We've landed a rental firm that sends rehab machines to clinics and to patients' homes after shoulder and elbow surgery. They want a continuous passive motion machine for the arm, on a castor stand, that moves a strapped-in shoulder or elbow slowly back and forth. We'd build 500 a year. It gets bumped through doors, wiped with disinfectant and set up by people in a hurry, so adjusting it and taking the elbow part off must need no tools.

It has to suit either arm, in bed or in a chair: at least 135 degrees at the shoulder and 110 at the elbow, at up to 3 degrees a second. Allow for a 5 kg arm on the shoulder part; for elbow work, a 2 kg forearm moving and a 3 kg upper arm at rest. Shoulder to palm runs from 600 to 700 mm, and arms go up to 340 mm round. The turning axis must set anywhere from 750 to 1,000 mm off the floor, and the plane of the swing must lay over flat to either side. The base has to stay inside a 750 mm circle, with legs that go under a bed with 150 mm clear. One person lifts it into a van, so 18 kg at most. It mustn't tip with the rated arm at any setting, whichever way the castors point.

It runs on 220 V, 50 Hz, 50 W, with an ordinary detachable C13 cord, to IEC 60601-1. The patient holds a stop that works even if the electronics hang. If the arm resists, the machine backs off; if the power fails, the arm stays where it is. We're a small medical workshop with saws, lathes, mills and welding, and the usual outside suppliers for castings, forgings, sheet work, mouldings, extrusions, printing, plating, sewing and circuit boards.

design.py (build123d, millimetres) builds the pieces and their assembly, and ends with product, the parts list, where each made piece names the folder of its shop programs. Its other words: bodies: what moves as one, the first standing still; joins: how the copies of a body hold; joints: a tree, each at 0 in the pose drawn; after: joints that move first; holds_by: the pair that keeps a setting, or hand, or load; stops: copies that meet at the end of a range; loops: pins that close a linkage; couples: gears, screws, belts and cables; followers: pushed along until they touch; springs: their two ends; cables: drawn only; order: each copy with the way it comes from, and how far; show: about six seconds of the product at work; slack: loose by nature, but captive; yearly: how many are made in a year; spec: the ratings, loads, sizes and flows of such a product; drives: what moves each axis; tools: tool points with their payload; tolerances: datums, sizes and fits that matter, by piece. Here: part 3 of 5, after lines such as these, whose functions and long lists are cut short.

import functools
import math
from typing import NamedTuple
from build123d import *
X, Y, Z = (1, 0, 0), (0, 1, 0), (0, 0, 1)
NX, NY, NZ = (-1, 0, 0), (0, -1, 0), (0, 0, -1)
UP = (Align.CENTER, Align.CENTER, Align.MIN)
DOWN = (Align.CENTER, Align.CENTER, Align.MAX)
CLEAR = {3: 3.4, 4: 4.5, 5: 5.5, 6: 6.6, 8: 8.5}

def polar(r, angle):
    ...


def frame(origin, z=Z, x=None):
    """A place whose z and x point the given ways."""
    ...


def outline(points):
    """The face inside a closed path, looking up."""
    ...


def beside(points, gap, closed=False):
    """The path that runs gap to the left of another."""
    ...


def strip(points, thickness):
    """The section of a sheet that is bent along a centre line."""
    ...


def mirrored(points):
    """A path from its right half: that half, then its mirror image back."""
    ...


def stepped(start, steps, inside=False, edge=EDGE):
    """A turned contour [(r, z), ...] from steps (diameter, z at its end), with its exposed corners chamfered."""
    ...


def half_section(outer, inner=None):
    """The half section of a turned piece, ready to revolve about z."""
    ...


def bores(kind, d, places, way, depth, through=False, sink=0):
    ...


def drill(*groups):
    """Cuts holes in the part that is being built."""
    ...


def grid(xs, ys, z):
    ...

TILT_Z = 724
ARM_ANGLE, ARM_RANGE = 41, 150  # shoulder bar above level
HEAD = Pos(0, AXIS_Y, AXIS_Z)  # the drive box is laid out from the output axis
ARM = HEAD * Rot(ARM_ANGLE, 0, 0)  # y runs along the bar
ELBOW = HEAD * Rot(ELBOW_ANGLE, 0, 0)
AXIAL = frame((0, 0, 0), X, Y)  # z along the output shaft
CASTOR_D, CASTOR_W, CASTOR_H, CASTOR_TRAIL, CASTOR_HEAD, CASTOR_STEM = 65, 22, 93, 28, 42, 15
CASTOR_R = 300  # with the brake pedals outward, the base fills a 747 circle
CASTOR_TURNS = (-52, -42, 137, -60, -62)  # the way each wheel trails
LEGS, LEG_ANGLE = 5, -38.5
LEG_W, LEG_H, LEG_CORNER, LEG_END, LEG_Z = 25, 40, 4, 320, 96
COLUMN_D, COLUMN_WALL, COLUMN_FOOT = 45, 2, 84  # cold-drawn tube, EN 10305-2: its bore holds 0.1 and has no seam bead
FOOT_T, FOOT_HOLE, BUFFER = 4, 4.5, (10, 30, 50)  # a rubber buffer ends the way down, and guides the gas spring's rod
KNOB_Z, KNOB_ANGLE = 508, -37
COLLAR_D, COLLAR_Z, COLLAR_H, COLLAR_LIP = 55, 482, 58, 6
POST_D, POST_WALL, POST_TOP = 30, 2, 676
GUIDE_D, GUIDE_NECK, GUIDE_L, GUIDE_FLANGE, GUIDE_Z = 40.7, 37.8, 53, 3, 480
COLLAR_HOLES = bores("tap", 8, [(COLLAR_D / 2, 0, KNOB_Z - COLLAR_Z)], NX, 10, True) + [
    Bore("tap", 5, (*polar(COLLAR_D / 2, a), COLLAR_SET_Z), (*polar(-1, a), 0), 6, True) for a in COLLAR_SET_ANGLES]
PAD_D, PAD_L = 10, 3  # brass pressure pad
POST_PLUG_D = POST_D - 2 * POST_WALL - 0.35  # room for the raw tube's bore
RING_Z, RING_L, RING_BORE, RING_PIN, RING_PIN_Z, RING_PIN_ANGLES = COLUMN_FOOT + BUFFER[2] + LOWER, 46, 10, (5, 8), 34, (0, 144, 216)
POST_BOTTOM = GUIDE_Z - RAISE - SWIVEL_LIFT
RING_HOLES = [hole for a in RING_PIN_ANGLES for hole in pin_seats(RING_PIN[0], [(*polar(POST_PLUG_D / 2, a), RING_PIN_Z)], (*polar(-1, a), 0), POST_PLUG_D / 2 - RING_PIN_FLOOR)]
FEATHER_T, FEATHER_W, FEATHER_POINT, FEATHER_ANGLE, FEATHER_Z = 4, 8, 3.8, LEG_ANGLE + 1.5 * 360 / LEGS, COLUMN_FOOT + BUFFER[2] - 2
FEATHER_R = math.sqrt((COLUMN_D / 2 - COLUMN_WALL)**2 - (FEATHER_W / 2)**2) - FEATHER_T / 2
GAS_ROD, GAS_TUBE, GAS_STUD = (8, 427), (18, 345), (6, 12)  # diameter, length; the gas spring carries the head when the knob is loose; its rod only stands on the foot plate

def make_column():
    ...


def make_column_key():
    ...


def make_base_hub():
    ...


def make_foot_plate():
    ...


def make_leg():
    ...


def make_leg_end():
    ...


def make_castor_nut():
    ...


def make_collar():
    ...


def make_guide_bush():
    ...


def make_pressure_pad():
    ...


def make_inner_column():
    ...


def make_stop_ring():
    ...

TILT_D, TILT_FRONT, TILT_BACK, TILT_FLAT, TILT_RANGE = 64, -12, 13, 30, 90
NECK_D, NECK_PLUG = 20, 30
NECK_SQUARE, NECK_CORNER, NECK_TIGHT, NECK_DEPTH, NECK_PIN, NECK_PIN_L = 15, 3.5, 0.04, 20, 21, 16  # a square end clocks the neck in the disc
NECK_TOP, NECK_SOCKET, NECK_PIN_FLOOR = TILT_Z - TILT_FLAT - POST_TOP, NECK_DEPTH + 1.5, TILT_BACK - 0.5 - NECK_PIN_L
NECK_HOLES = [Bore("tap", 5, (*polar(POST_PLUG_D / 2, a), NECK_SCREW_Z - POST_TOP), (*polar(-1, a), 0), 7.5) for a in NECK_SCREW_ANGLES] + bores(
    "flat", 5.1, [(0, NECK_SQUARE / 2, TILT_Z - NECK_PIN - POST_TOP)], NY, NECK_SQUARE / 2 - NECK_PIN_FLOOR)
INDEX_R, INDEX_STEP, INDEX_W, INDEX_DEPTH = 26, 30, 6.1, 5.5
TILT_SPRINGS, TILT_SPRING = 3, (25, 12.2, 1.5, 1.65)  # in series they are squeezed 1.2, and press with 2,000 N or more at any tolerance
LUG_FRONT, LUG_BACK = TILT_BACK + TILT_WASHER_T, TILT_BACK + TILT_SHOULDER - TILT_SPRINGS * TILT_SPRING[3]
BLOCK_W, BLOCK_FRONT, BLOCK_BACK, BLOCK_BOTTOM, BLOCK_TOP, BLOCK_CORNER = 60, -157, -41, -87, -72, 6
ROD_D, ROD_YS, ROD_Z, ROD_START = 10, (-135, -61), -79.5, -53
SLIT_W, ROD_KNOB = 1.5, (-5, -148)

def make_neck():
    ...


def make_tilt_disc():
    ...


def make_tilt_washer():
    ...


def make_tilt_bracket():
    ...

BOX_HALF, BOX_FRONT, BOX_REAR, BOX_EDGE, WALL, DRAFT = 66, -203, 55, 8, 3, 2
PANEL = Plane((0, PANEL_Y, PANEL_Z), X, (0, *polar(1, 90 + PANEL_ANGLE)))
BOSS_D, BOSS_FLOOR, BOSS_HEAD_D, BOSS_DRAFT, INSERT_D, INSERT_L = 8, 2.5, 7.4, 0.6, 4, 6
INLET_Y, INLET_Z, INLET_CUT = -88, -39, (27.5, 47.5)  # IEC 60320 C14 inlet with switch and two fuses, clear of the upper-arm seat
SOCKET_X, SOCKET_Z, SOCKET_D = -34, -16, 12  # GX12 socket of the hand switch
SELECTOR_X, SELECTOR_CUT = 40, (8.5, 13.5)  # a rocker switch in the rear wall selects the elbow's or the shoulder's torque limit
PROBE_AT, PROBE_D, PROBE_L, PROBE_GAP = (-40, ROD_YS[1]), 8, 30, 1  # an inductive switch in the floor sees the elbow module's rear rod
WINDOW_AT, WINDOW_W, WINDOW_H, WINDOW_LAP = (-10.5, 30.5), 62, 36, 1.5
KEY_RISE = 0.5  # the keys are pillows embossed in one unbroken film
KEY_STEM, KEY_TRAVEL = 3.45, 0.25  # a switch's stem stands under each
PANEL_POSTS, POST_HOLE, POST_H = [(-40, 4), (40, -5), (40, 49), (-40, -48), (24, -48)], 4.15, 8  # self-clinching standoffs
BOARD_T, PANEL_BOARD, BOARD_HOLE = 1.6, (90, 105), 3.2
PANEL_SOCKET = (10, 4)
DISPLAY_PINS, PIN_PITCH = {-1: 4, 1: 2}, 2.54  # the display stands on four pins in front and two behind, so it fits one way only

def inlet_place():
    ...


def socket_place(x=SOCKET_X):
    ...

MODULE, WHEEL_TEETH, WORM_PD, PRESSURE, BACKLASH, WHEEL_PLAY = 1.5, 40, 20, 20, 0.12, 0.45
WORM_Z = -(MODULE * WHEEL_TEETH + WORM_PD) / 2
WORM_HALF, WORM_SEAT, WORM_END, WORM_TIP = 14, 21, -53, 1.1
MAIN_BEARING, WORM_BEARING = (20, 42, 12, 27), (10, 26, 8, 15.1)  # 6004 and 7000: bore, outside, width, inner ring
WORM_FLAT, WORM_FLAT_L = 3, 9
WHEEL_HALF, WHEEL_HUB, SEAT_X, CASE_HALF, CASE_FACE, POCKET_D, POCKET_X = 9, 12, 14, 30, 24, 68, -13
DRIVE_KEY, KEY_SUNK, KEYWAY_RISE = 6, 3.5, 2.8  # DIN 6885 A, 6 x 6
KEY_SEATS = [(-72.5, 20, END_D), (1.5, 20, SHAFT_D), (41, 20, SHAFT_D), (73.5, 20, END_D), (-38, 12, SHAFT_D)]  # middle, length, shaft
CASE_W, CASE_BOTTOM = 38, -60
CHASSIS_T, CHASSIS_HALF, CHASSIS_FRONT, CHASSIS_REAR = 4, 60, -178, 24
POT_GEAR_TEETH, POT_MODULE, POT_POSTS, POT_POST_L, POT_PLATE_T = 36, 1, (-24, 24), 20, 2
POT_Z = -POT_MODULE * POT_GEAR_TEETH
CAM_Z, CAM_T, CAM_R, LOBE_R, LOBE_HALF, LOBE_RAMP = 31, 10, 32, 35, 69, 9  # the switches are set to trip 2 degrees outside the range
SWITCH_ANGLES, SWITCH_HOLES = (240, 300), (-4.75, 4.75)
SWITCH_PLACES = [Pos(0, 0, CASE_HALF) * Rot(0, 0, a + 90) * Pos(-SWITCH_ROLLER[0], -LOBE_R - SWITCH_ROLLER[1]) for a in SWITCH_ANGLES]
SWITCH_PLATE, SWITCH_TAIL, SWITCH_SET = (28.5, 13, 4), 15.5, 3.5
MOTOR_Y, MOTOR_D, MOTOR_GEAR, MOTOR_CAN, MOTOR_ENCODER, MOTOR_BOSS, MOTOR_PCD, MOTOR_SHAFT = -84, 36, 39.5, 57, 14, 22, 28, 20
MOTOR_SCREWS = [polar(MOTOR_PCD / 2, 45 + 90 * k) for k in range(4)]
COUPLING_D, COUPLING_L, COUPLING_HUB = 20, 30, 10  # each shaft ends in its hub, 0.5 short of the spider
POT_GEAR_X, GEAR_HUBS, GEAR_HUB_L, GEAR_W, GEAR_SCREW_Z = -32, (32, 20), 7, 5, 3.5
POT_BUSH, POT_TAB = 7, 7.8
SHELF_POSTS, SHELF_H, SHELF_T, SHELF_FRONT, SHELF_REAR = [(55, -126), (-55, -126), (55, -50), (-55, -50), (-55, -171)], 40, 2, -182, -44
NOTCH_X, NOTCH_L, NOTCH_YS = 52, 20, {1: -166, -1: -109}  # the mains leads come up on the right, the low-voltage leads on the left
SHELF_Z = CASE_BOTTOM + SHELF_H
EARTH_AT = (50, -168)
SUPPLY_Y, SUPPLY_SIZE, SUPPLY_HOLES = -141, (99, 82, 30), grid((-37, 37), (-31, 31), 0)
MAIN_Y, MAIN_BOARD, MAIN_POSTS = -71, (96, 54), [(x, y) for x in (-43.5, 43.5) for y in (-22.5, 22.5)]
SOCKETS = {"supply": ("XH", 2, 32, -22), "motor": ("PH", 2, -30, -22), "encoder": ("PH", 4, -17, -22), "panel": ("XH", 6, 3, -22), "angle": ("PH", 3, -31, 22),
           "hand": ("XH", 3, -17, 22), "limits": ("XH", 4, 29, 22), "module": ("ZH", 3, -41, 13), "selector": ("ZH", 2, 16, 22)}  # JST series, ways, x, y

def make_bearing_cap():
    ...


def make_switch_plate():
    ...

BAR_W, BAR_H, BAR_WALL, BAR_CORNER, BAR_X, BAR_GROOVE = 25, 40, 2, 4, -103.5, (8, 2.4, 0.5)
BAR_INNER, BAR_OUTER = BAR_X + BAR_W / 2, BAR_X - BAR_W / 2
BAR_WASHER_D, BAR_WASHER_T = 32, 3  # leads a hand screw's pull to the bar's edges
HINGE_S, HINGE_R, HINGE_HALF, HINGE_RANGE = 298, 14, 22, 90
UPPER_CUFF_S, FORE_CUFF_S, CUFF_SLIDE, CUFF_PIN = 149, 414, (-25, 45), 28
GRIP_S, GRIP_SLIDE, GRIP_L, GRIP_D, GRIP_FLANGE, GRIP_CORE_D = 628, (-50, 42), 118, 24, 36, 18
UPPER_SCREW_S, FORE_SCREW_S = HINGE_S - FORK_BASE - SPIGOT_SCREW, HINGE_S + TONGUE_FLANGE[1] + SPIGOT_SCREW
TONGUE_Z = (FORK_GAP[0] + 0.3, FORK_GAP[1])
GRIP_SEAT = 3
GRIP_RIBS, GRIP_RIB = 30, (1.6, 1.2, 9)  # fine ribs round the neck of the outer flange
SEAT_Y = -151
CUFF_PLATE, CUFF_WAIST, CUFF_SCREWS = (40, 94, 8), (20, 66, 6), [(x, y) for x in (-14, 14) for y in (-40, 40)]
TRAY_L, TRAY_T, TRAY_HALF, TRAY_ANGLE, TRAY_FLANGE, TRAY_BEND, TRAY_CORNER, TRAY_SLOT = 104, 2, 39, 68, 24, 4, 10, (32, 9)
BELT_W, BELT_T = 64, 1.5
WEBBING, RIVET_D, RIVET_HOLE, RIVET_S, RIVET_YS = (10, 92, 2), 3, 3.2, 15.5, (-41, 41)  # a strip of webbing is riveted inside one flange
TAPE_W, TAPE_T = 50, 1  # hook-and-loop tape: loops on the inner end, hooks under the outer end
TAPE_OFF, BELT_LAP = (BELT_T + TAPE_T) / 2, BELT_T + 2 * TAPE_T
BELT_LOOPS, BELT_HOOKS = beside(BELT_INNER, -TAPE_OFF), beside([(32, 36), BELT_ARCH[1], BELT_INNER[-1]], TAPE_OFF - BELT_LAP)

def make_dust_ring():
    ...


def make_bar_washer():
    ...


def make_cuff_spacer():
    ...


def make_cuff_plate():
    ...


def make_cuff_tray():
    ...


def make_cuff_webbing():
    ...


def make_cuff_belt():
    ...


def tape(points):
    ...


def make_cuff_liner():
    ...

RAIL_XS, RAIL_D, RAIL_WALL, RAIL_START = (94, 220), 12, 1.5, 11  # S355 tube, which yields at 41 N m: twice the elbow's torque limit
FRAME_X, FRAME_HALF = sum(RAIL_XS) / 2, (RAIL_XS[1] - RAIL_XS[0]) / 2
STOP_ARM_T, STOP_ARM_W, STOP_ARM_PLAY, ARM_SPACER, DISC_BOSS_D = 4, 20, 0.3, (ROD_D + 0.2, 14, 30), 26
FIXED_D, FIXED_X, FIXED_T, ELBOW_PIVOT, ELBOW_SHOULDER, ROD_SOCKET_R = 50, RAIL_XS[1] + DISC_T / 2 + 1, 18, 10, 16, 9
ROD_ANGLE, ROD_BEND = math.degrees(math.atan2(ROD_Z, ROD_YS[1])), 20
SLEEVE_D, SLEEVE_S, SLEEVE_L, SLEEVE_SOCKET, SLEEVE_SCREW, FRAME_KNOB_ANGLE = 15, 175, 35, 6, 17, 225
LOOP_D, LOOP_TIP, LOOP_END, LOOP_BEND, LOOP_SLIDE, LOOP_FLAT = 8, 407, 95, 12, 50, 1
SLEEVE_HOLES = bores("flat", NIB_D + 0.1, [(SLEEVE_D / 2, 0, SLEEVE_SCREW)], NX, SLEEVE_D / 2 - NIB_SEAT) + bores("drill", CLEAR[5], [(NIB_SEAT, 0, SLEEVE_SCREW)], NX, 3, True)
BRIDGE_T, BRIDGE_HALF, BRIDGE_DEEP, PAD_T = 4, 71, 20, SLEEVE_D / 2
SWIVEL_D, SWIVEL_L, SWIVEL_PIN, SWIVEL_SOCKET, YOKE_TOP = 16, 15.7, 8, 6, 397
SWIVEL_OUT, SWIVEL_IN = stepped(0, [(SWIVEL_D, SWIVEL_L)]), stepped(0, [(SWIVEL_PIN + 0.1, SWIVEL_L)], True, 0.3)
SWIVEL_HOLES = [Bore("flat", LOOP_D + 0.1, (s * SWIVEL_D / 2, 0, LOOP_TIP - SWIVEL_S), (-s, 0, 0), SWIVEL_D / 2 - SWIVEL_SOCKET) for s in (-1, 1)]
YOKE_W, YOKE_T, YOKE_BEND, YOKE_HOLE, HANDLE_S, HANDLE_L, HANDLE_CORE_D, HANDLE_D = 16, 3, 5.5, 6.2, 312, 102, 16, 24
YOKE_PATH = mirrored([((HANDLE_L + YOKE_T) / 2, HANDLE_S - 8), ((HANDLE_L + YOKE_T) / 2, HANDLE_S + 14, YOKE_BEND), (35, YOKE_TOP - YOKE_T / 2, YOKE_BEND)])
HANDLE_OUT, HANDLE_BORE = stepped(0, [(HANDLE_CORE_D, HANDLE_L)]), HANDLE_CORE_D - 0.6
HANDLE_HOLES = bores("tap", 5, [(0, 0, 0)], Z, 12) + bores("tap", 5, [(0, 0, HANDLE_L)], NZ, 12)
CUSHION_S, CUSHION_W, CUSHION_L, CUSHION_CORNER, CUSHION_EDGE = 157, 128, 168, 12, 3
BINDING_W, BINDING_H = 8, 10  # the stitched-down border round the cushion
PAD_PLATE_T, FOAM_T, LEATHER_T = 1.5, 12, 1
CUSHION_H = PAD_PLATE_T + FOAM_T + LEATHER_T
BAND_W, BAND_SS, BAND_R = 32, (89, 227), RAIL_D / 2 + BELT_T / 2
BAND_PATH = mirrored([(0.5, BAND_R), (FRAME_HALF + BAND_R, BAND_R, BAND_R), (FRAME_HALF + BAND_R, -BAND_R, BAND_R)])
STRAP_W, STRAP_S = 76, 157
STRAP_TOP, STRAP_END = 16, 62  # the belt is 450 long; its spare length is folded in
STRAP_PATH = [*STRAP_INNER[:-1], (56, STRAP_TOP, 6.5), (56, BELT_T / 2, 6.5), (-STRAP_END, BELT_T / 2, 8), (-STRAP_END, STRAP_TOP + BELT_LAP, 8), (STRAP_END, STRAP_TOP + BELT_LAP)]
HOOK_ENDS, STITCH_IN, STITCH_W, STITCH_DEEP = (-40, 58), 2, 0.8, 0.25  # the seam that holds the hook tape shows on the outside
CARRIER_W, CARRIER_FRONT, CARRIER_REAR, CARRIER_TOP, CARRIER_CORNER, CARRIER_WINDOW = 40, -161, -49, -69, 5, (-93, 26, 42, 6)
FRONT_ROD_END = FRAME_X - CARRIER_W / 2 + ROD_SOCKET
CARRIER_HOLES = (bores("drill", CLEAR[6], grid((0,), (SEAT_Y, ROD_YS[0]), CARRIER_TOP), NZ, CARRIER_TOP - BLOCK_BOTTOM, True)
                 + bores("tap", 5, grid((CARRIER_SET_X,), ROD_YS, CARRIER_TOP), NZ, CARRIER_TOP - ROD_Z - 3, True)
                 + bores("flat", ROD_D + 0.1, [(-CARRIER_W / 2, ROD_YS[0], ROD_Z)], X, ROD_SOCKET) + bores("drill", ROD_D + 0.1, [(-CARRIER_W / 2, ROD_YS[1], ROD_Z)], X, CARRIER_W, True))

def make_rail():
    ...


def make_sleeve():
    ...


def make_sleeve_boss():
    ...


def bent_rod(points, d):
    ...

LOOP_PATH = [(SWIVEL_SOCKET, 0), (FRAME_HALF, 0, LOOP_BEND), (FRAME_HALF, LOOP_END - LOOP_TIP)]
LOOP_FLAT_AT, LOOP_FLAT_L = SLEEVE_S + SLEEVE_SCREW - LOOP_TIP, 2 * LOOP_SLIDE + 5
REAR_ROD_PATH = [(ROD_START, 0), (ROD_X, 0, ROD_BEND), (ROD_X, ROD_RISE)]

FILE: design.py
def make_loop_rod():
    with BuildPart() as rod:
        add(bent_rod(LOOP_PATH, LOOP_D))
        with Locations((FRAME_HALF, LOOP_FLAT_AT, LOOP_FLAT - LOOP_D / 2)):
            Box(LOOP_D, LOOP_FLAT_L, LOOP_D, align=DOWN, mode=Mode.SUBTRACT)  # the stop screw rides in this flat
    return rod.part


def make_swivel_boss():
    with BuildPart() as boss:
        revolve(half_section(SWIVEL_OUT, SWIVEL_IN), Axis.Z)
        drill(SWIVEL_HOLES)
    return boss.part


def make_yoke():
    with BuildPart() as yoke:
        extrude(strip(YOKE_PATH, YOKE_T), YOKE_W / 2, both=True)
        with Locations((0, HANDLE_S, 0)):
            Cylinder(CLEAR[5] / 2, 2 * HANDLE_L, rotation=(0, 90, 0), mode=Mode.SUBTRACT)
        with Locations((0, YOKE_TOP, 0)):
            Cylinder(YOKE_HOLE / 2, 3 * YOKE_T, rotation=(90, 0, 0), mode=Mode.SUBTRACT)
    return yoke.part


def make_handle_core():
    with BuildPart() as core:
        revolve(half_section(HANDLE_OUT), Axis.Z)
        drill(HANDLE_HOLES)
    return core.part


def make_pad_plate():
    with BuildPart() as plate:
        with BuildSketch():
            RectangleRounded(CUSHION_W, CUSHION_L, CUSHION_CORNER)
            with GridLocations(52, 40, 2, 4):
                RectangleRounded(42, 24, 8, mode=Mode.SUBTRACT)
        extrude(amount=PAD_PLATE_T)
    return plate.part


def cushion(inset):
    """The forearm cushion's shape, outside (0) or under its leather: a border, and the pillow inside its seam."""
    with BuildPart() as shape:
        for grow, height, edge in ((LEATHER_T - inset, BINDING_H, CUSHION_EDGE + LEATHER_T), (LEATHER_T - inset - BINDING_W, CUSHION_H, CUSHION_EDGE)):
            with BuildSketch():
                RectangleRounded(CUSHION_W + 2 * grow, CUSHION_L + 2 * grow, CUSHION_CORNER + grow)
            extrude(amount=height - inset)
            fillet(shape.faces().sort_by(Axis.Z)[-1].edges(), edge - inset)
        fillet(shape.faces().filter_by(Plane.XY).sort_by(Axis.Z)[1].inner_wires()[0].edges(), LEATHER_T + inset)  # the seam
    return shape.part


def make_pad_foam():
    with BuildPart() as foam:
        with BuildSketch():
            RectangleRounded(CUSHION_W, CUSHION_L, CUSHION_CORNER)
        extrude(amount=FOAM_T)
    return foam.part


def make_pad_cover():
    with BuildPart() as cover:
        add(cushion(0))
        add(cushion(LEATHER_T), mode=Mode.SUBTRACT)
    return cover.part


def make_pad_band():
    with BuildPart() as band:
        extrude(Plane.XZ * strip(BAND_PATH, BELT_T), BAND_W / 2, both=True)
    return band.part


def make_forearm_belt():
    with BuildPart() as belt:
        extrude(Plane.XZ * strip(STRAP_PATH, BELT_T), STRAP_W / 2, both=True)
        with BuildSketch(Plane.XY.offset(STRAP_TOP + BELT_LAP + BELT_T / 2)):
            with Locations((sum(HOOK_ENDS) / 2, 0)):
                for grow, mode in ((STITCH_W, Mode.ADD), (-STITCH_W, Mode.SUBTRACT)):
                    Rectangle(HOOK_ENDS[1] - HOOK_ENDS[0] - 2 * STITCH_IN + grow, TAPE_W - 2 * STITCH_IN + grow, mode=mode)
        extrude(amount=-STITCH_DEEP, mode=Mode.SUBTRACT)
    return belt.part


def make_front_rod():
    with BuildPart() as rod:
        revolve(half_section(stepped(ROD_START, [(ROD_D, FRONT_ROD_END)])), Axis.Z)
    return rod.part


def make_rear_rod():
    return bent_rod(REAR_ROD_PATH, ROD_D)


def make_seat_carrier():
    with BuildPart() as carrier:
        with BuildSketch(Plane.XY.offset(BLOCK_BOTTOM)):
            with Locations((0, (CARRIER_FRONT + CARRIER_REAR) / 2)):
                RectangleRounded(CARRIER_W, CARRIER_REAR - CARRIER_FRONT, CARRIER_CORNER)
            with Locations((0, CARRIER_WINDOW[0])):
                RectangleRounded(*CARRIER_WINDOW[1:], mode=Mode.SUBTRACT)
        extrude(amount=CARRIER_TOP - BLOCK_BOTTOM)
        drill(CARRIER_HOLES)
    return carrier.part


# ---------------------------------------------------------------- standard parts
SCREW_HEADS = {  # diameter, height, key
    "ISO4762": {3: (5.5, 3, 2.5), 4: (7, 4, 3), 6: (10, 6, 5), 8: (13, 8, 6)}, "ISO7380": {4: (7.6, 2.2, 2.5), 5: (9.5, 2.75, 3)},
    "ISO10642": {5: (11.2, 3.1, 3)}, "ISO7045": {2: (4, 1.6, 0), 3: (5.6, 2.4, 0), 4: (8, 3.1, 0)}}
WASHERS = {5: (5.3, 10, 1)}  # ISO 7089
LOCK_NUTS = {6: (10, 5.2, 7)}  # ISO 7040: flats, hexagon's height, height
SHOULDER_SCREWS = {8: (6, 11, 13, 5.5, 4), 10: (8, 13, 16, 7, 5), 12: (10, 16, 18, 8, 6)}  # ISO 7379: thread, its length, head, its height, key
STAR_KNOBS = {25: (16, 10, 8), 32: (21, 12, 10), 40: (26, 14, 13)}  # DIN 6336: height, hub, hub's height
SPRING_PIN = (0.8, 0.75, 0.48)  # ISO 8752, 4 mm: wall, tapered end, slot
SPRING_WASHER = (4.1, 7.6, 0.9)  # DIN 127, M4
PILLAR_STUD, TAG_T = 6, 0.75
WHEEL_AT = frame((CASTOR_TRAIL, 0, CASTOR_D / 2 - CASTOR_H), Y)
CASTOR_CUP, CASTOR_GAP, CASTOR_RIM = 11, 26, 45


def turned(points):
    """A solid of revolution from its closed half section [(r, z), ...]."""
    with BuildPart() as part:
        revolve(Plane.XZ * outline(points), Axis.Z)
    return part.part


def ring(bore, d, height):
    return turned([(bore / 2, 0), (d / 2, 0), (d / 2, height), (bore / 2, height)])


def hexagon(flats, z, height, mode=Mode.ADD):
    extrude(Pos(0, 0, z) * outline([polar(flats / math.sqrt(3), 60 * k) for k in range(6)]), height, Z, mode=mode)


def shank(d, length):
    return [(0, -length), (0.4 * d, -length), (d / 2, 0.1 * d - length)]


@functools.cache
def screw(standard, d, length):
    head, high, key = SCREW_HEADS[standard][d]
    r, top = head / 2, 0 if standard == "ISO10642" else high
    form = {"ISO4762": [(d / 2, 0), (r, 0), (r, 0.9 * high), (r - 0.1 * high, high)], "ISO10642": [(d / 2, -high), (r, 0)],
            "ISO7380": [(d / 2, 0), (r, 0), (r, 0.15 * high), (0.78 * r, 0.8 * high, high), (0.4 * r, high)]}.get(standard, [(d / 2, 0), (r, 0), (r, high, 0.55 * high)])
    with BuildPart() as part:
        add(turned([*shank(d, length), *form, (0, top)]))
        if key:
            hexagon(key, top - 0.55 * high, high, Mode.SUBTRACT)
        else:
            with Locations((0, 0, top)), PolarLocations(0, 2, angular_range=180):
                Box(0.5 * head, 0.2 * d, high, mode=Mode.SUBTRACT)
    return part.part


@functools.cache
def set_screw(d, length):
    with BuildPart() as part:
        add(turned([*shank(d, length), (d / 2, 0), (0, 0)]))
        hexagon(d / 2, -0.39 * length, length, Mode.SUBTRACT)
    return part.part


@functools.cache
def dowel(d, length):
    return turned([(0, 0), *stepped(0, [(d, length)], edge=0.1 * d), (0, length)])


def spring_pin(d, length):
    wall, taper, slot = SPRING_PIN
    with BuildPart() as pin:
        Cylinder(d / 2, length, align=DOWN)
        chamfer(pin.edges().filter_by(GeomType.CIRCLE), taper, wall / 2)
        Cylinder(d / 2 - wall, length, align=DOWN, mode=Mode.SUBTRACT)
        Box(slot, d, length, align=(Align.CENTER, Align.MAX, Align.MAX), mode=Mode.SUBTRACT)
    return pin.part


def worm_bearing():
    bore, outside, width, inner = WORM_BEARING
    race = [(inner / 2 + 1.5, 0), (inner / 2 + 1.5, width / 2), (inner / 2, width / 2), (inner / 2, width)]
    return [turned([(d / 2, 0), *beside(race, gap), (d / 2, width)]) for d, gap in ((bore, 0), (outside, -0.05))]


def rivet(d, grip):
    head = [(d / 2, 0), (0.875 * d, 0), (0.7 * d, 0.6 * d, 0.6 * d), (0, 0.6 * d)]
    return turned([*head, *[(r, -grip - z, *rest) for r, z, *rest in head[::-1]]])


def heat_set_insert():
    return turned([(1.5, 0), (1.5, -INSERT_L), (INSERT_D / 2, -INSERT_L), (INSERT_D / 2, 0)])


def lock_nut(d):
    flats, hexagon_h, high = LOCK_NUTS[d]
    with BuildPart() as nut:
        hexagon(flats, 0, hexagon_h)
        Cylinder(0.45 * flats, high, align=UP)
        Hole(d / 2)
    return nut.part


def shoulder_screw(d, length):
    thread, reach, head, high, key = SHOULDER_SCREWS[d]
    with BuildPart() as part:
        add(turned([*shank(thread, reach), (thread / 2, 0), (d / 2, 0), (d / 2, length), *stepped(length, [(head, length + high)]), (0, length + high)]))
        hexagon(key, length + 0.4 * high, high, Mode.SUBTRACT)
    return part.part


def disc_spring(d, bore, t, fitted):
    return turned([(d / 2, 0), (d / 2, t), (bore / 2, fitted), (bore / 2, fitted - t)])


@functools.cache
def parallel_key(length):
    with BuildPart() as key:
        with BuildSketch():
            SlotOverall(length, DRIVE_KEY)
        extrude(amount=DRIVE_KEY)
    return key.part


def standoff(length):
    with BuildPart() as part:
        hexagon(7, 0, length)
        Cylinder(2, PILLAR_STUD, align=DOWN)
        with Locations((0, 0, length)):
            Cylinder(2, 8, align=DOWN, mode=Mode.SUBTRACT)
    return part.part


@functools.cache
def star_knob(d):
    high, hub_d, hub_h = STAR_KNOBS[d]
    with BuildPart() as knob:
        with BuildSketch(Plane.XY.offset(hub_h)) as star:
            Circle(d / 2)
            with PolarLocations(0.56 * d, 7):
                Circle(0.15 * d, mode=Mode.SUBTRACT)
            fillet(star.vertices(), 0.06 * d)
        extrude(amount=high - hub_h)
        with Locations((0, 0, high - 0.9 * d)):
            Sphere(0.9 * d, mode=Mode.INTERSECT)
        Cylinder(hub_d / 2, hub_h, align=UP)
        Cylinder(0.3 * hub_d, hub_h + 3, align=UP, mode=Mode.SUBTRACT)
    return knob.part


def knob_stud(knob, d, length):
    high, hub_d, hub_h = STAR_KNOBS[knob]
    return turned([*shank(d, length), (d / 2, 0), (0.3 * hub_d, 0), (0.3 * hub_d, hub_h + 3), (0, hub_h + 3)])


@functools.cache
def thumb_screw(d, length, head, disc, collar):
    """A knurled screw whose disc stands on a collar."""
    with BuildPart() as part:
        add(turned([*shank(d, length), (d / 2, 0), *stepped(0, [(2 * d, collar), (head, collar + disc)] if collar else [(head, disc)], edge=0.6), (0, collar + disc)]))
        with Locations((0, 0, collar + disc / 2)), PolarLocations(head / 2, head):
            Box(0.9, 0.9, disc + 1, rotation=(0, 0, 45), mode=Mode.SUBTRACT)
    return part.part


def tube_plug():
    with BuildPart() as plug:
        with BuildSketch():
            RectangleRounded(BAR_W, BAR_H, BAR_CORNER)
        extrude(amount=2.5)
        fillet(plug.faces().sort_by(Axis.Z)[-1].edges(), 1.2)
        with BuildSketch():
            RectangleRounded(BAR_W - 2 * BAR_WALL + 0.08, BAR_H - 2 * BAR_WALL + 0.08, BAR_CORNER - BAR_WALL)  # its springy ribs, as fitted
            RectangleRounded(BAR_W - 4 * BAR_WALL, BAR_H - 4 * BAR_WALL, 1, mode=Mode.SUBTRACT)
        extrude(amount=-8)
    return plug.part


def rubber_grip():
    r, flange, core = GRIP_D / 2, GRIP_FLANGE / 2, GRIP_CORE_D / 2
    with BuildPart() as grip:
        add(turned([(core, GRIP_SEAT), (flange, GRIP_SEAT, 1.5), (flange, GRIP_SEAT + 4, 1.5), (r, GRIP_SEAT + 5, 3), (r, GRIP_L - 5, 3), (flange, GRIP_L - 4, 1.5), (flange, GRIP_L, 1.5),
                    (2, GRIP_L), (2, GRIP_L - 3), (core, GRIP_L - 3)]))
        with Locations((0, 0, GRIP_L - 4)), PolarLocations(r, GRIP_RIBS, 180 / GRIP_RIBS):
            Box(*GRIP_RIB, align=DOWN)
    return grip.part


def foam_grip():
    return turned([(HANDLE_BORE / 2, 1), (HANDLE_D / 2, 1, 2.5), (HANDLE_D / 2, HANDLE_L - 1, 2.5), (HANDLE_BORE / 2, HANDLE_L - 1)])


PLUNGER_THREAD, PLUNGER_PIN, PLUNGER_TRAVEL, PLUNGER_HEX = 14, 6, 6, 7


def plunger_body():
    with BuildPart() as body:
        add(turned([*shank(12, PLUNGER_THREAD), (6, 0), (0, 0)]))
        hexagon(14, 0, PLUNGER_HEX)
        Hole(PLUNGER_PIN / 2 + 0.03)
    return body.part


def plunger_pin():
    low = PLUNGER_HEX + 0.05
    return turned([*shank(PLUNGER_PIN, PLUNGER_THREAD + PLUNGER_TRAVEL), (PLUNGER_PIN / 2, low), (7.5, low), (7.5, low + 10, 8), (14, low + 16, 3), (8, low + 24, 8), (0, low + 24)])


def gas_tube():
    """The gas spring's cylinder, hanging from its stud."""
    (d, length), (stud, reach), bore = GAS_TUBE, GAS_STUD, GAS_ROD[0] / 2 + 0.03
    return turned([(0, -10), (bore, -10), (bore, -length), (d / 2, -length, 1.5), (d / 2, 0, 1.5), (stud / 2, 0), *[(r, -z) for r, z in shank(stud, reach)[::-1]]])


def gas_rod():
    return dowel(*GAS_ROD)


def castor_head():
    r, under = CASTOR_HEAD / 2, -CASTOR_CUP - 2.3
    return turned([(0, under - 2), (8.5, under - 2), (8.5, under), (6, under), (6, -CASTOR_CUP), (r, -CASTOR_CUP, 1.5), (r, -7, 1.5), (r - 2.5, -7), (r - 2.5, -3, 2), (r - 6, -3), (r - 6, 0, 1.5), (5, 0), (5, CASTOR_STEM - 1), (4, CASTOR_STEM), (0, CASTOR_STEM)])

def castor_fork():
    top, axle, half = -CASTOR_CUP - 0.15, CASTOR_D / 2 - CASTOR_H, CASTOR_GAP / 2
    leg = [(-14, top), (56, top), (56, -23, 2), (36, -26, 9), (36, axle - 8, 7), (23, axle - 8, 7), (-5, -44, 12), (-14, -24, 12)]
    pedal = [(53, -19), (62, -19, 4), (72, -33, 5), (66, -42)]
    with BuildPart() as fork:
        with BuildSketch(Plane.XY.offset(top)):
            Circle(CASTOR_HEAD / 2)
            with Locations((21, 0)):
                Rectangle(70, CASTOR_GAP + 4)
            with Locations((43, 0)):
                RectangleRounded(16, 14, 2, mode=Mode.SUBTRACT)
            Circle(6.1, mode=Mode.SUBTRACT)
        extrude(amount=-2)
        for side in (-1, 1):
            extrude(Plane.XZ.offset(side * (half + 1)) * outline(leg), 1, both=True)
        extrude(Plane.XZ * strip(pedal, 2.5), half + 0.5, both=True)  # brake pedal
        extrude(Plane.XZ * strip([(52, -19), (52, -8, 3), (48, -3)], 2), 10, both=True)  # its release
        with Locations((28, 0, top)):
            Cylinder(3, 1.5, align=UP)  # rivet of the brake spring
        with Locations(WHEEL_AT):
            Cylinder(3, CASTOR_GAP + 16)
        for side in (-1, 1):
            extrude(WHEEL_AT * Pos(0, 0, side * (half + 4)) * outline([polar(5.8, 60 * k) for k in range(6)]), 2, both=True)
    return fork.part


def castor_tyre():
    r, half = CASTOR_D / 2, CASTOR_W / 2
    return turned([(CASTOR_RIM / 2, -half), (r, -half, 6), (r, half, 6), (CASTOR_RIM / 2, half)])


def castor_wheel():
    r, half = CASTOR_RIM / 2, CASTOR_W / 2
    side = [(3.05, CASTOR_GAP / 2 - 0.15), (8, CASTOR_GAP / 2 - 0.15), (9, half - 3), (r - 3, half - 3), (r - 2, half), (r, half)]
    return turned([*side, *[(x, -z) for x, z in side[::-1]]])


# ---------------------------------------------------------------- bought drive parts and electrics
COUPLING_SCREWS = bores("tap", 4, [(COUPLING_D / 2, 0, z) for z in (COUPLING_HUB / 2, COUPLING_L - COUPLING_HUB / 2)], NX, COUPLING_D / 2 - 3, True)
MOTOR_THREADS = bores("tap", 3, [(*p, 0) for p in MOTOR_SCREWS], NZ, 7, True)
SUPPLY_THREADS = bores("tap", 3, SUPPLY_HOLES, Z, 3, True)  # its maker lets the screws enter 2 mm, no more
SUPPLY_TERMINALS = [(41, -33.25 + 9.5 * k, 18) for k in range(5)]  # L, N, earth, minus, plus
SWITCH_T, SWITCH_HINGE, SWITCH_TABS = 6.4, (-8.6, 7.6, 3.2), (-8, 0.8, 8)
INLET_MOUTH, INLET_ROCKER, INLET_DEEP = -13.5, 14, 24
INLET_TABS = {"earth": (0, INLET_MOUTH + 2), "live": (-4, INLET_ROCKER + 3.5), "neutral": (4, INLET_ROCKER + 3.5)}
MOUTH = [(x, y + INLET_MOUTH) for x, y in mirrored([(12.3, -8.3), (12.3, 3.3), (7.3, 8.3)])]  # IEC 60320 C14
INLET_PINS = [(-7, INLET_MOUTH - 2, -14), (7, INLET_MOUTH - 2, -14), (0, INLET_MOUTH + 2, -14)]
CORD_EXIT, TACT_H, TACT_SEAT = (42, INLET_MOUTH, 12), POST_H + KEY_RISE, 2
JST_PITCH, JST_MATED = {"XH": 2.5, "PH": 2, "ZH": 1.5}, {"XH": 10, "PH": 8, "ZH": 5.6}
JST_AMPS, JST_GRAMS = {"XH": 3, "PH": 2, "ZH": 1}, {"XH": 1, "PH": 0.4, "ZH": 0.2}
JST_HEADERS = {"XH": (2.4, 5.75, 7), "PH": (1.9, 4.5, 6), "ZH": (1.5, 3.5, 4.5)}  # width beyond its ways, depth, height
SELECTOR_DEEP, SELECTOR_TABS, SELECTOR_PIVOT, SELECTOR_TIP = 9, grid((0,), (-2.5, 2.5), -14), 0.5, 10
MOUSE_SECTIONS = [(0, 40, 12), (2, 48, 17), (8, 54, 22), (25, 58, 28), (48, 60, 32), (70, 56, 31), (88, 42, 24), (99, 25, 15), (105, 8, 6)]  # along, width, height


def motor_gearbox():
    with BuildPart() as box:
        add(turned([(4.1, -7), (0, -7), (0, -MOTOR_GEAR), *stepped(-MOTOR_GEAR, [(MOTOR_D, 0), (MOTOR_BOSS, 2.5)], edge=0.4), (4.1, 2.5)]))
        drill(MOTOR_THREADS)
    return box.part


def motor_can():
    end = -MOTOR_GEAR - MOTOR_CAN
    with BuildPart() as can:
        add(turned([(0, end - MOTOR_ENCODER), *stepped(end - MOTOR_ENCODER, [(32, end), (MOTOR_D - 0.2, -MOTOR_GEAR)]), (0, -MOTOR_GEAR)]))
        with Locations((17, 0, end - MOTOR_ENCODER / 2)):
            Box(8, 15, 5)  # six-way plug
    return can.part


def motor_shaft():
    with BuildPart() as shaft:
        add(turned([(0, -7), *stepped(-7, [(8, MOTOR_SHAFT)], edge=0.4), (0, MOTOR_SHAFT)]))
        with Locations((WORM_FLAT + 4, 0, MOTOR_SHAFT)):
            Box(8, 8, 15, align=DOWN, mode=Mode.SUBTRACT)
    return shaft.part


def coupling():
    with BuildPart() as part:
        revolve(half_section(stepped(0, [(COUPLING_D, COUPLING_HUB), (COUPLING_D - 1, COUPLING_L - COUPLING_HUB), (COUPLING_D, COUPLING_L)]), stepped(0, [(8, COUPLING_L)], True)), Axis.Z)
        drill(COUPLING_SCREWS)
    return part.part


def power_supply():
    length, width, high = SUPPLY_SIZE
    with BuildPart() as supply:
        with Locations((-8.5, 0, 0)):
            Box(length - 17, width, high, align=UP)
        Box(length, width, 4, align=UP)
        with Locations((40, SUPPLY_TERMINALS[2][1], 0)):
            Box(15, 49, 17, align=UP)
        with Locations(*[(40, SUPPLY_TERMINALS[2][1] + 9.5 * (k - 2.5), 0) for k in range(6)]):
            Box(15, 1.5, 25, align=UP)
        with Locations(*SUPPLY_TERMINALS):
            Cylinder(3.3, 3)
        with Locations((40, SUPPLY_TERMINALS[2][1], 25)):
            Box(15, 49, 1, align=UP)  # terminal cover
        with Locations((-8.5, 0, high)), GridLocations(12, 12, 6, 6):
            Cylinder(3.5, 2, mode=Mode.SUBTRACT)
        drill(SUPPLY_THREADS)
    return supply.part


def mains_inlet():
    with BuildPart() as inlet:
        with BuildSketch():
            RectangleRounded(INLET_CUT[0] + 3.5, INLET_CUT[1] + 4, 2)
        extrude(amount=3)
        with BuildSketch():
            RectangleRounded(INLET_CUT[0] - 0.2, INLET_CUT[1] - 0.2, 2.3)
        extrude(amount=-INLET_DEEP)
        extrude(Pos(0, 0, 3) * outline(MOUTH), 16.5, NZ, mode=Mode.SUBTRACT)
        with Locations(*INLET_PINS):
            Box(2, 4, 15.5, align=UP)
        with Locations(*[(*p, -INLET_DEEP) for p in INLET_TABS.values()]):
            Box(0.8, 4.8, 16)
        with Locations((0, 0.3, 3)):
            Box(23, 7, 1)  # drawer for two fuses
        extrude(Plane.XZ.offset(-INLET_ROCKER) * outline([(-8.8, 2), (8.8, 2), (8.8, 3.5), (0, 3.8), (-8.8, 6.5)]), 6.3, both=True)  # rocker
        for side in (-1, 1):
            edge = side * INLET_CUT[0] / 2
            extrude(Plane.XZ * outline([(edge - side * 0.5, -WALL - 0.1), (edge + side * 0.6, -WALL - 0.1), (edge - side * 0.5, -WALL - 7)]), 4, both=True)  # snaps
    return inlet.part


def cord_connector():
    with BuildPart() as plug:
        extrude(Pos(0, 0, 5) * outline(beside(MOUTH, 0.1, closed=True)), 18.5, NZ)
        with Locations((6, INLET_MOUTH, CORD_EXIT[2])):
            body = Box(40, 20, 17, mode=Mode.PRIVATE)
        add(body.fillet(3, body.edges()))
        with Locations(frame(CORD_EXIT, NX)):
            Cone(4.5, 7, 18, align=UP)
        with Locations(*INLET_PINS):
            Box(1.95, 4, 16, align=UP, mode=Mode.SUBTRACT)
    return plug.part


def mains_plug():
    """CEE 7/7, its cord leaving at the origin along -z."""
    with BuildPart() as plug:
        add(turned([(0, 0), (4.5, 0), (6.5, 22), (11, 24, 2), (19.5, 38, 3), (19.5, 44), (18.4, 44), (18.4, 61, 1), (0, 61)]))
        with Locations((-9.5, 0, 61), (9.5, 0, 61)):
            Cylinder(2.4, 19, align=UP)
    return plug.part


def hand_socket():
    with BuildPart() as socket:
        add(turned([(0, -6.5), *stepped(-6.5, [(SOCKET_D, -2), (15, 0), (SOCKET_D, 9.5)], edge=0.3), (4.7, 9.5), (4.7, 1), (0, 1)]))
        with Locations((0, 0, -6.5)), PolarLocations(2.7, 3):
            Cylinder(0.5, 7)
    return socket.part


def selector_case():
    wide, high = SELECTOR_CUT
    with BuildPart() as case:
        Box(wide + 2, high + 1.5, 1.5, align=UP)
        Box(wide - 0.2, high - 0.3, SELECTOR_DEEP, align=DOWN)
        Box(wide - 2, high - 2.3, 7, mode=Mode.SUBTRACT)
        with Locations((0, 0, SELECTOR_PIVOT)):
            Cylinder(0.65, wide, rotation=(0, 90, 0), mode=Mode.SUBTRACT)
        with Locations(*SELECTOR_TABS):
            Box(3.7, 0.6, 6, align=UP)
        for side in (-1, 1):
            edge = side * high / 2
            extrude(Plane.YZ * outline([(edge - side * 0.5, -WALL - 0.1), (edge + side * 0.6, -WALL - 0.1), (edge - side * 0.5, -WALL - 5)]), 2, both=True)  # snaps
    return case.part


def selector_rocker():
    with BuildPart() as rocker:
        extrude(Plane.YZ * outline(mirrored([(4.8, -1.5), (4.8, 3, 0.5), (0, 2.3)])), SELECTOR_CUT[0] / 2 - 1.1, both=True)
        Cylinder(0.6, SELECTOR_CUT[0] - 0.2, rotation=(0, 90, 0))
    return rocker.part


def panel_nut(bore, flats, high):
    with BuildPart() as nut:
        hexagon(flats, 0, high)
        Hole(bore / 2)
    return nut.part


def inductive_switch():
    """Its face is at the origin and looks down."""
    return turned([(0, 0), *stepped(0, [(PROBE_D, PROBE_L - 3), (PROBE_D - 1.5, PROBE_L)], edge=0.3), (0, PROBE_L)])


def hand_plug():
    return turned([(0, 1), (4.65, 1), (4.65, 9.5), (SOCKET_D / 2, 9.5), (SOCKET_D / 2, 5.5), *stepped(5.5, [(15, 13), (13, 25), (9, 35)]), (0, 35)])


def hand_switch():
    """A two-button mouse, its cord leaving at the origin, its back toward +x."""
    with BuildPart() as mouse:
        for along, width, high in MOUSE_SECTIONS:
            with BuildSketch(Plane.XY.offset(-along)):
                with Locations((0.42 * high - 7, 0)):
                    RectangleRounded(high, width, 0.46 * high)
        loft()
        with BuildSketch(Plane.YZ.offset(2)):  # gaps round the buttons
            with Locations((0, 15)):
                Circle(63.4)
                Circle(62.6, mode=Mode.SUBTRACT)
            with Locations((0, -22)):
                Rectangle(0.8, 52)
        extrude(amount=30, mode=Mode.SUBTRACT)
    return mouse.part


def potentiometer():
    with BuildPart() as body:
        add(turned([(0, -8.5), (8.25, -8.5, 0.8), (8.25, 0), (POT_BUSH / 2, 0), (POT_BUSH / 2, 7), (3.05, 7), (3.05, -1.5), (0, -1.5)]))
        with Locations((0, -9, -2.6)):
            Box(14, 7, 1.4)
        with Locations(*grid((-5, 0, 5), (-13,), -3.5)):
            Box(2.2, 9, 0.5)
        with Locations((POT_TAB, 0, 0.5)):
            Box(0.9, 2.4, 2)
    return body.part


def potentiometer_shaft():
    with BuildPart() as shaft:
        add(turned([(0, -1.4), *stepped(-1.4, [(6, 20)]), (0, 20)]))
        with Locations((6.5, 0, 15)):
            Box(10, 10, 10, mode=Mode.SUBTRACT)
    return shaft.part


def switch_case():
    with BuildPart() as case:
        with Locations((0, 2.2, 0)):
            Box(19.8, 10.2, SWITCH_T, align=UP)
        with Locations(*grid(SWITCH_HOLES, (0,), SWITCH_T)):
            Hole(1.15)
        with Locations(SWITCH_HINGE):
            Cylinder(0.65, 3.8, mode=Mode.SUBTRACT)
        with Locations(*grid(SWITCH_TABS, (-6,), SWITCH_T / 2)):
            Box(0.5, 6.4, 3.2)
    return case.part


def switch_lever():
    with BuildPart() as lever:
        with Locations(Location(SWITCH_HINGE, (0, 0, 12.5))):
            Cylinder(0.6, 3.6)
            with Locations((8, 0.15, 0)):
                Box(16, 0.3, 3.6)
            with Locations((16, 1.5, 0)):
                Box(2, 3, 3.6)
            with Locations((16, 3.4, 0)):
                Cylinder(2.4, 3)
    return lever.part


@functools.cache
def connector(name):
    """The JST header of a lead, with its plug in it."""
    series, ways = SOCKETS[name][:2]
    ends, depth, height = JST_HEADERS[series]
    width = JST_PITCH[series] * ways + ends
    with BuildPart() as part:
        Box(width, depth, height, align=UP)
        Box(width - 1.6, 0.7 * depth, JST_MATED[series], align=UP)
    return part.part


def tact_switch():
    with BuildPart() as part:
        Box(6, 6, 3.5, align=UP)
        with Locations((0, 0, TACT_SEAT - KEY_TRAVEL)):
            Cylinder(KEY_STEM / 2 + 0.05, TACT_H, align=UP, mode=Mode.SUBTRACT)
        with GridLocations(7.5, 4.5, 2, 2):
            Box(1.6, 0.7, 0.3, align=UP)
    return part.part


def tact_stem():
    return turned([(0, TACT_SEAT), *stepped(TACT_SEAT, [(KEY_STEM, TACT_H)], edge=0.2), (0, TACT_H)])


def display():
    with BuildPart() as part:
        with Locations((0, 0, 2.5)):
            Box(WINDOW_W, WINDOW_H + 4, 1.2, align=UP)
            Box(WINDOW_W - 1.5, WINDOW_H + 1, 3.2, align=UP)
        for side, pins in DISPLAY_PINS.items():
            with Locations((0, side * (WINDOW_H + 1) / 2)):
                Box(pins * PIN_PITCH, 2.5, 2.5, align=UP)  # pin header
    return part.part


def edge_guard():
    """Trim round the edge of a notch in the shelf, where the wires come up."""
    edge = [(CHASSIS_HALF - 2, -NOTCH_L / 2), (NOTCH_X, -NOTCH_L / 2, 3), (NOTCH_X, NOTCH_L / 2, 3), (CHASSIS_HALF - 2, NOTCH_L / 2)]
    with BuildPart() as guard:
        extrude(Pos(0, 0, -1) * outline(beside(edge, -1) + beside(edge, 2)[::-1]), SHELF_T + 2, Z)
        extrude(outline(edge + beside(edge, 3)[::-1]), SHELF_T, Z, mode=Mode.SUBTRACT)
    return guard.part


def ring_terminal():
    with BuildPart() as tag:
        add(ring(4.3, 8, TAG_T))
        with Locations((5.5, 0, 0)):
            Box(5, 2.8, TAG_T, align=UP)
        with Locations(frame((7, 0, 2.15), X)):
            Cylinder(2.15, 10, align=UP)
    return tag.part


# ---------------------------------------------------------------- places
def over(bore, lift=0):
    """Where a screw stands that enters a hole, lift above its mouth."""
    return frame(Vector(bore.at) - Vector(bore.way) * lift, -Vector(bore.way))


def seated(bore, pin):
    """A dowel pin (diameter, length) that stands on the floor of its hole."""
    return over(bore, -bore.depth) * dowel(*pin)


def point(place, at=(0, 0, 0)):
    return tuple(round(c, 3) for c in (place * Pos(*at)).position)


def way(place, along=Z):
    return tuple(round(c, 6) for c in (place * Pos(*along)).position - place.position)


LEG_PLACES = [Rot(0, 0, LEG_ANGLE + 360 * k / LEGS) for k in range(LEGS)]
CASTOR_PLACES = [Pos(point(leg, (CASTOR_R, 0, CASTOR_H))) * Rot(0, 0, turn) for leg, turn in zip(LEG_PLACES, CASTOR_TURNS)]
CLAMP_SIDE = Rot(0, 0, KNOB_ANGLE)
COLLAR = CLAMP_SIDE * Pos(0, 0, COLLAR_Z)
PAD = CLAMP_SIDE * frame((POST_D / 2, 0, KNOB_Z), X)
HEIGHT_STUD, ROD_STUD, CUFF_STUD, FRAME_STUD, SEAT_STUD, BIG_THUMB = 20, 15, 35, 10, 25, (8, 45, 33, 11, 0)
NECK, TILT = Pos(0, 0, POST_TOP), frame((0, 0, TILT_Z), Y, Z)
PLUNGER = TILT * Pos(INDEX_R, 0, LUG_BACK)
ROD_CLAMP = HEAD * frame((*ROD_KNOB, BLOCK_BOTTOM), NZ)
CASE, SHAFT, CHASSIS, SHELF, KEYPAD = HEAD * AXIAL, ARM * AXIAL, HEAD * Pos(0, 0, CASE_BOTTOM - CHASSIS_T), HEAD * Pos(0, 0, SHELF_Z), HEAD * PANEL.location
WORM_LINE = HEAD * frame((0, 0, WORM_Z), Y, NX)
WORM = WORM_LINE * Rot(0, 0, 90 - (ARM_ANGLE - 270) % (360 / WHEEL_TEETH) * WHEEL_TEETH)  # turned so that its thread meets the wheel's teeth
MOTOR, CAPS = WORM_LINE * Pos(0, 0, MOTOR_Y), [WORM_LINE * Rot(turn, 0, 0) * Pos(0, 0, -CASE_W) for turn in (0, 180)]
KEY_PLACES = [SHAFT * Plane((d / 2 - KEY_SUNK, 0, middle), Z, X).location for middle, length, d in KEY_SEATS]
CAM = SHAFT * Pos(0, 0, CAM_Z)
SWITCH_PLATES = [CASE * place for place in SWITCH_PLACES]
SWITCHES = [place * Pos(0, 0, SWITCH_PLATE[2]) for place in SWITCH_PLATES]
SHAFT_GEAR = ARM * frame((POT_GEAR_X, 0, 0), NX, Y)
POT_TURN = 45 + (ARM_ANGLE - 270) % (360 / POT_GEAR_TEETH)  # so that its teeth meet the shaft gear's
POT_GEAR = HEAD * frame((POT_GEAR_X, 0, POT_Z), NX, Z) * Rot(0, 0, POT_TURN)
POT_PLATE = HEAD * frame((-CASE_HALF - POT_POST_L, 0, POT_Z), NX, NY)
POT = HEAD * frame((-CASE_HALF - POT_POST_L - POT_PLATE_T, 0, POT_Z), X, Z)
SUPPLY = SHELF * Pos(0, SUPPLY_Y, SHELF_T)
BOARD = SHELF * Pos(0, MAIN_Y, POST_H)
KEY_BOARD = KEYPAD * Pos(0, 0, -POST_H - BOARD_T)
HEADERS = {name: BOARD * Pos(x, y, BOARD_T) for name, (series, ways, x, y) in SOCKETS.items()}
PANEL_HEADER = KEY_BOARD * frame((*PANEL_SOCKET, 0), NZ, X)
EARTH = HEAD * Pos(*EARTH_AT, CASE_BOTTOM) * Rot(0, 0, 90)
PROBE, PROBE_NUT = HEAD * Pos(*PROBE_AT, ROD_Z + ROD_D / 2 + PROBE_GAP), (PROBE_D, 13, 4)
INLET, SOCKET, SELECTOR = HEAD * inlet_place(), HEAD * socket_place(), HEAD * socket_place(SELECTOR_X) * Pos(0, 0, WALL)
ROCKER = SELECTOR * Pos(0, 0, SELECTOR_PIVOT) * Rot(-SELECTOR_TIP, 0, 0)
LEFT = ARM * frame((0, 0, 0), NX, Y)
BAR = ARM * Pos(BAR_X, 0, 0)
HINGE = BAR * Pos(0, HINGE_S, 0)
JAW = HINGE * Pos(0, 0, TONGUE_Z[0])
SPIGOT_SCREWS = [BAR * frame((0, s, side * BAR_H / 2), (0, 0, side)) for s in (UPPER_SCREW_S, FORE_SCREW_S) for side in (1, -1)]
UPPER_CUFF, FORE_CUFF, GRIP = (ARM * frame((BAR_OUTER, s, 0), NX, Z) for s in (UPPER_CUFF_S, FORE_CUFF_S, GRIP_S))
BEHIND_BAR = frame((0, 0, -BAR_W - BAR_WASHER_T), NZ)
BAR_CLAMPS = [place * BEHIND_BAR for place in (UPPER_CUFF * Pos(0, -CUFF_PIN, 0), UPPER_CUFF * Pos(0, CUFF_PIN, 0), FORE_CUFF, GRIP)]
CARRIER = HEAD * Pos(FRAME_X, 0, 0)
SEAT_CLAMP = CARRIER * frame((0, ROD_YS[0], BLOCK_BOTTOM), NZ)
CUFFS = [UPPER_CUFF, FORE_CUFF, CARRIER * Pos(0, SEAT_Y, CARRIER_TOP)]
TRAYS = [cuff * Pos(0, 0, CUFF_PLATE[2]) for cuff in CUFFS]
TRAY_PLACES = [place * Rot(0, 0, turn) for place, turn in zip(TRAYS, (0, 0, 180))]
DRIVE_DISC, SWING_DISC = (ELBOW * frame((x, 0, 0), X, Y) for x in RAIL_XS)
ARM_SPACER_X = FRAME_X - CARRIER_W / 2 - ARM_SPACER[2]
FIXED = HEAD * Rot(ROD_ANGLE, 0, 0) * frame((FIXED_X, 0, 0), X, Y)
SLEEVES = [ELBOW * frame((x, SLEEVE_S, 0), Y, (polar(1, a)[0], 0, polar(1, a)[1])) for x, a in zip(RAIL_XS, (FRAME_KNOB_ANGLE, 270))]
FRAME_KNOB = SLEEVES[0] * over(SLEEVE_HOLES[0], FRAME_STUD - (SLEEVE_D - LOOP_D) / 2)
FOREARM = ELBOW * Pos(FRAME_X, 0, 0)
STRAP = FOREARM * Pos(0, STRAP_S, PAD_T + CUSHION_H)
CUSHION = FOREARM * Pos(0, CUSHION_S, PAD_T)
HANDLE = FOREARM * frame((-HANDLE_L / 2, HANDLE_S, 0), X)
HANDLE_PIVOT = FOREARM * frame((0, YOKE_TOP, 0), Y, X)
BRIDGE_S, CORD_DROP, MOUSE_Z, MOUSE_TURN = 174, (SOCKET_X, 221, 815), 515, -125
WALL_PLUG = frame((1100, 35, 19.5), NY, X)

if __name__ == "__main__":
    leg, leg_end, castor_nut, rail, sleeve, loop_rod = make_leg(), make_leg_end(), make_castor_nut(), make_rail(), make_sleeve(), make_loop_rod()
    cuff_plate, tray, belt, liner, band = make_cuff_plate(), make_cuff_tray(), make_cuff_belt(), make_cuff_liner(), make_pad_band()
    webbing, cuff_rivet = make_cuff_webbing(), rivet(RIVET_D, TRAY_T + BELT_T)
    dust_ring, cap, switch_plate, loops, hooks = make_dust_ring(), make_bearing_cap(), make_switch_plate(), tape(BELT_LOOPS), tape(BELT_HOOKS)
    bar_washer, cuff_spacer, boss, guard, tilt_spring = make_bar_washer(), make_cuff_spacer(), make_sleeve_boss(), edge_guard(), disc_spring(*TILT_SPRING)
    head, fork, tyre, wheel, plug, tact, stem = castor_head(), castor_fork(), castor_tyre(), castor_wheel(), tube_plug(), tact_switch(), tact_stem()
    switch, lever, shelf_post, sensor_post, board_post = switch_case(), switch_lever(), standoff(SHELF_H), standoff(POT_POST_L), ring(3, POST_HOLE + 0.05, POST_H)
    main_inner, main_outer = ring(MAIN_BEARING[0], MAIN_BEARING[3], MAIN_BEARING[2]), ring(MAIN_BEARING[3] + 0.2, *MAIN_BEARING[1:3])
    worm_inner, worm_outer = worm_bearing()
    main_seats = [CASE * Pos(0, 0, z) for z in (-SEAT_X - MAIN_BEARING[2], SEAT_X)]
    worm_seats = [WORM * Rot(turn, 0, 0) * Pos(0, 0, WORM_SEAT) for turn in (0, 180)]
    assembly = Compound(children=[
        Rot(0, 0, FEATHER_ANGLE) * Pos(0, 0, COLUMN_FOOT) * make_column(),  # Column-1
        Rot(0, 0, FEATHER_ANGLE) * Pos(FEATHER_R, 0, FEATHER_Z) * make_column_key(),  # Column key-1
        Pos(0, 0, COLUMN_FOOT) * make_base_hub(),  # Base hub-1
        Pos(0, 0, COLUMN_FOOT - FOOT_T) * make_foot_plate(),  # Foot plate-1
        Pos(0, 0, COLUMN_FOOT) * ring(*BUFFER),  # Buffer-1
        *[place * Pos(0, 0, LEG_Z + LEG_H / 2) * leg for place in LEG_PLACES],  # Leg
        *[place * frame((LEG_END, 0, LEG_Z + LEG_H / 2), X, Y) * leg_end for place in LEG_PLACES],  # Leg end
        *[place * castor_nut for place in CASTOR_PLACES],  # Castor nut
        *[place * head for place in CASTOR_PLACES],  # Castor head
        *[place * fork for place in CASTOR_PLACES],  # Castor fork
        *[place * WHEEL_AT * wheel for place in CASTOR_PLACES],  # Castor wheel
        *[place * WHEEL_AT * tyre for place in CASTOR_PLACES],  # Castor tyre
        CLAMP_SIDE * Pos(0, 0, GUIDE_Z) * make_guide_bush(),  # Guide bush-1
        PAD * make_pressure_pad(),  # Pressure pad-1
        COLLAR * make_collar(),  # Collar-1
        *[COLLAR * over(hole) * set_screw(5, 5) for hole in COLLAR_HOLES[1:]],  # Collar set screw
        PAD * Pos(0, 0, PAD_L + HEIGHT_STUD) * star_knob(40),  # Height knob-1
        PAD * Pos(0, 0, PAD_L + HEIGHT_STUD) * knob_stud(40, 8, HEIGHT_STUD),  # Height knob stud-1
        Pos(0, 0, POST_BOTTOM) * make_inner_column(),  # Inner column-1
        Pos(0, 0, RING_Z) * make_stop_ring(),  # Stop ring-1
        *[Pos(0, 0, RING_Z) * seated(hole, RING_PIN) for hole in RING_HOLES],  # Ring pin
        NECK * Pos(0, 0, -NECK_PLUG) * gas_tube(),  # Gas spring tube-1
        Pos(0, 0, COLUMN_FOOT) * gas_rod(),  # Gas spring rod-1
        NECK * make_neck(),  # Neck-1
        *[NECK * over(hole, (POST_D - POST_PLUG_D) / 2) * screw("ISO7380", 5, 8) for hole in NECK_HOLES[:3]],  # Neck screw
        TILT * make_tilt_disc(),  # Tilt disc-1

        TILT * Pos(-NECK_PIN, 0, NECK_PIN_FLOOR) * dowel(5, NECK_PIN_L),  # Neck pin-1
        TILT * Pos(0, 0, TILT_BACK) * make_tilt_washer(),  # Tilt washer-1
        Pos(0, 0, TILT_Z) * make_tilt_bracket(),  # Tilt bracket-1
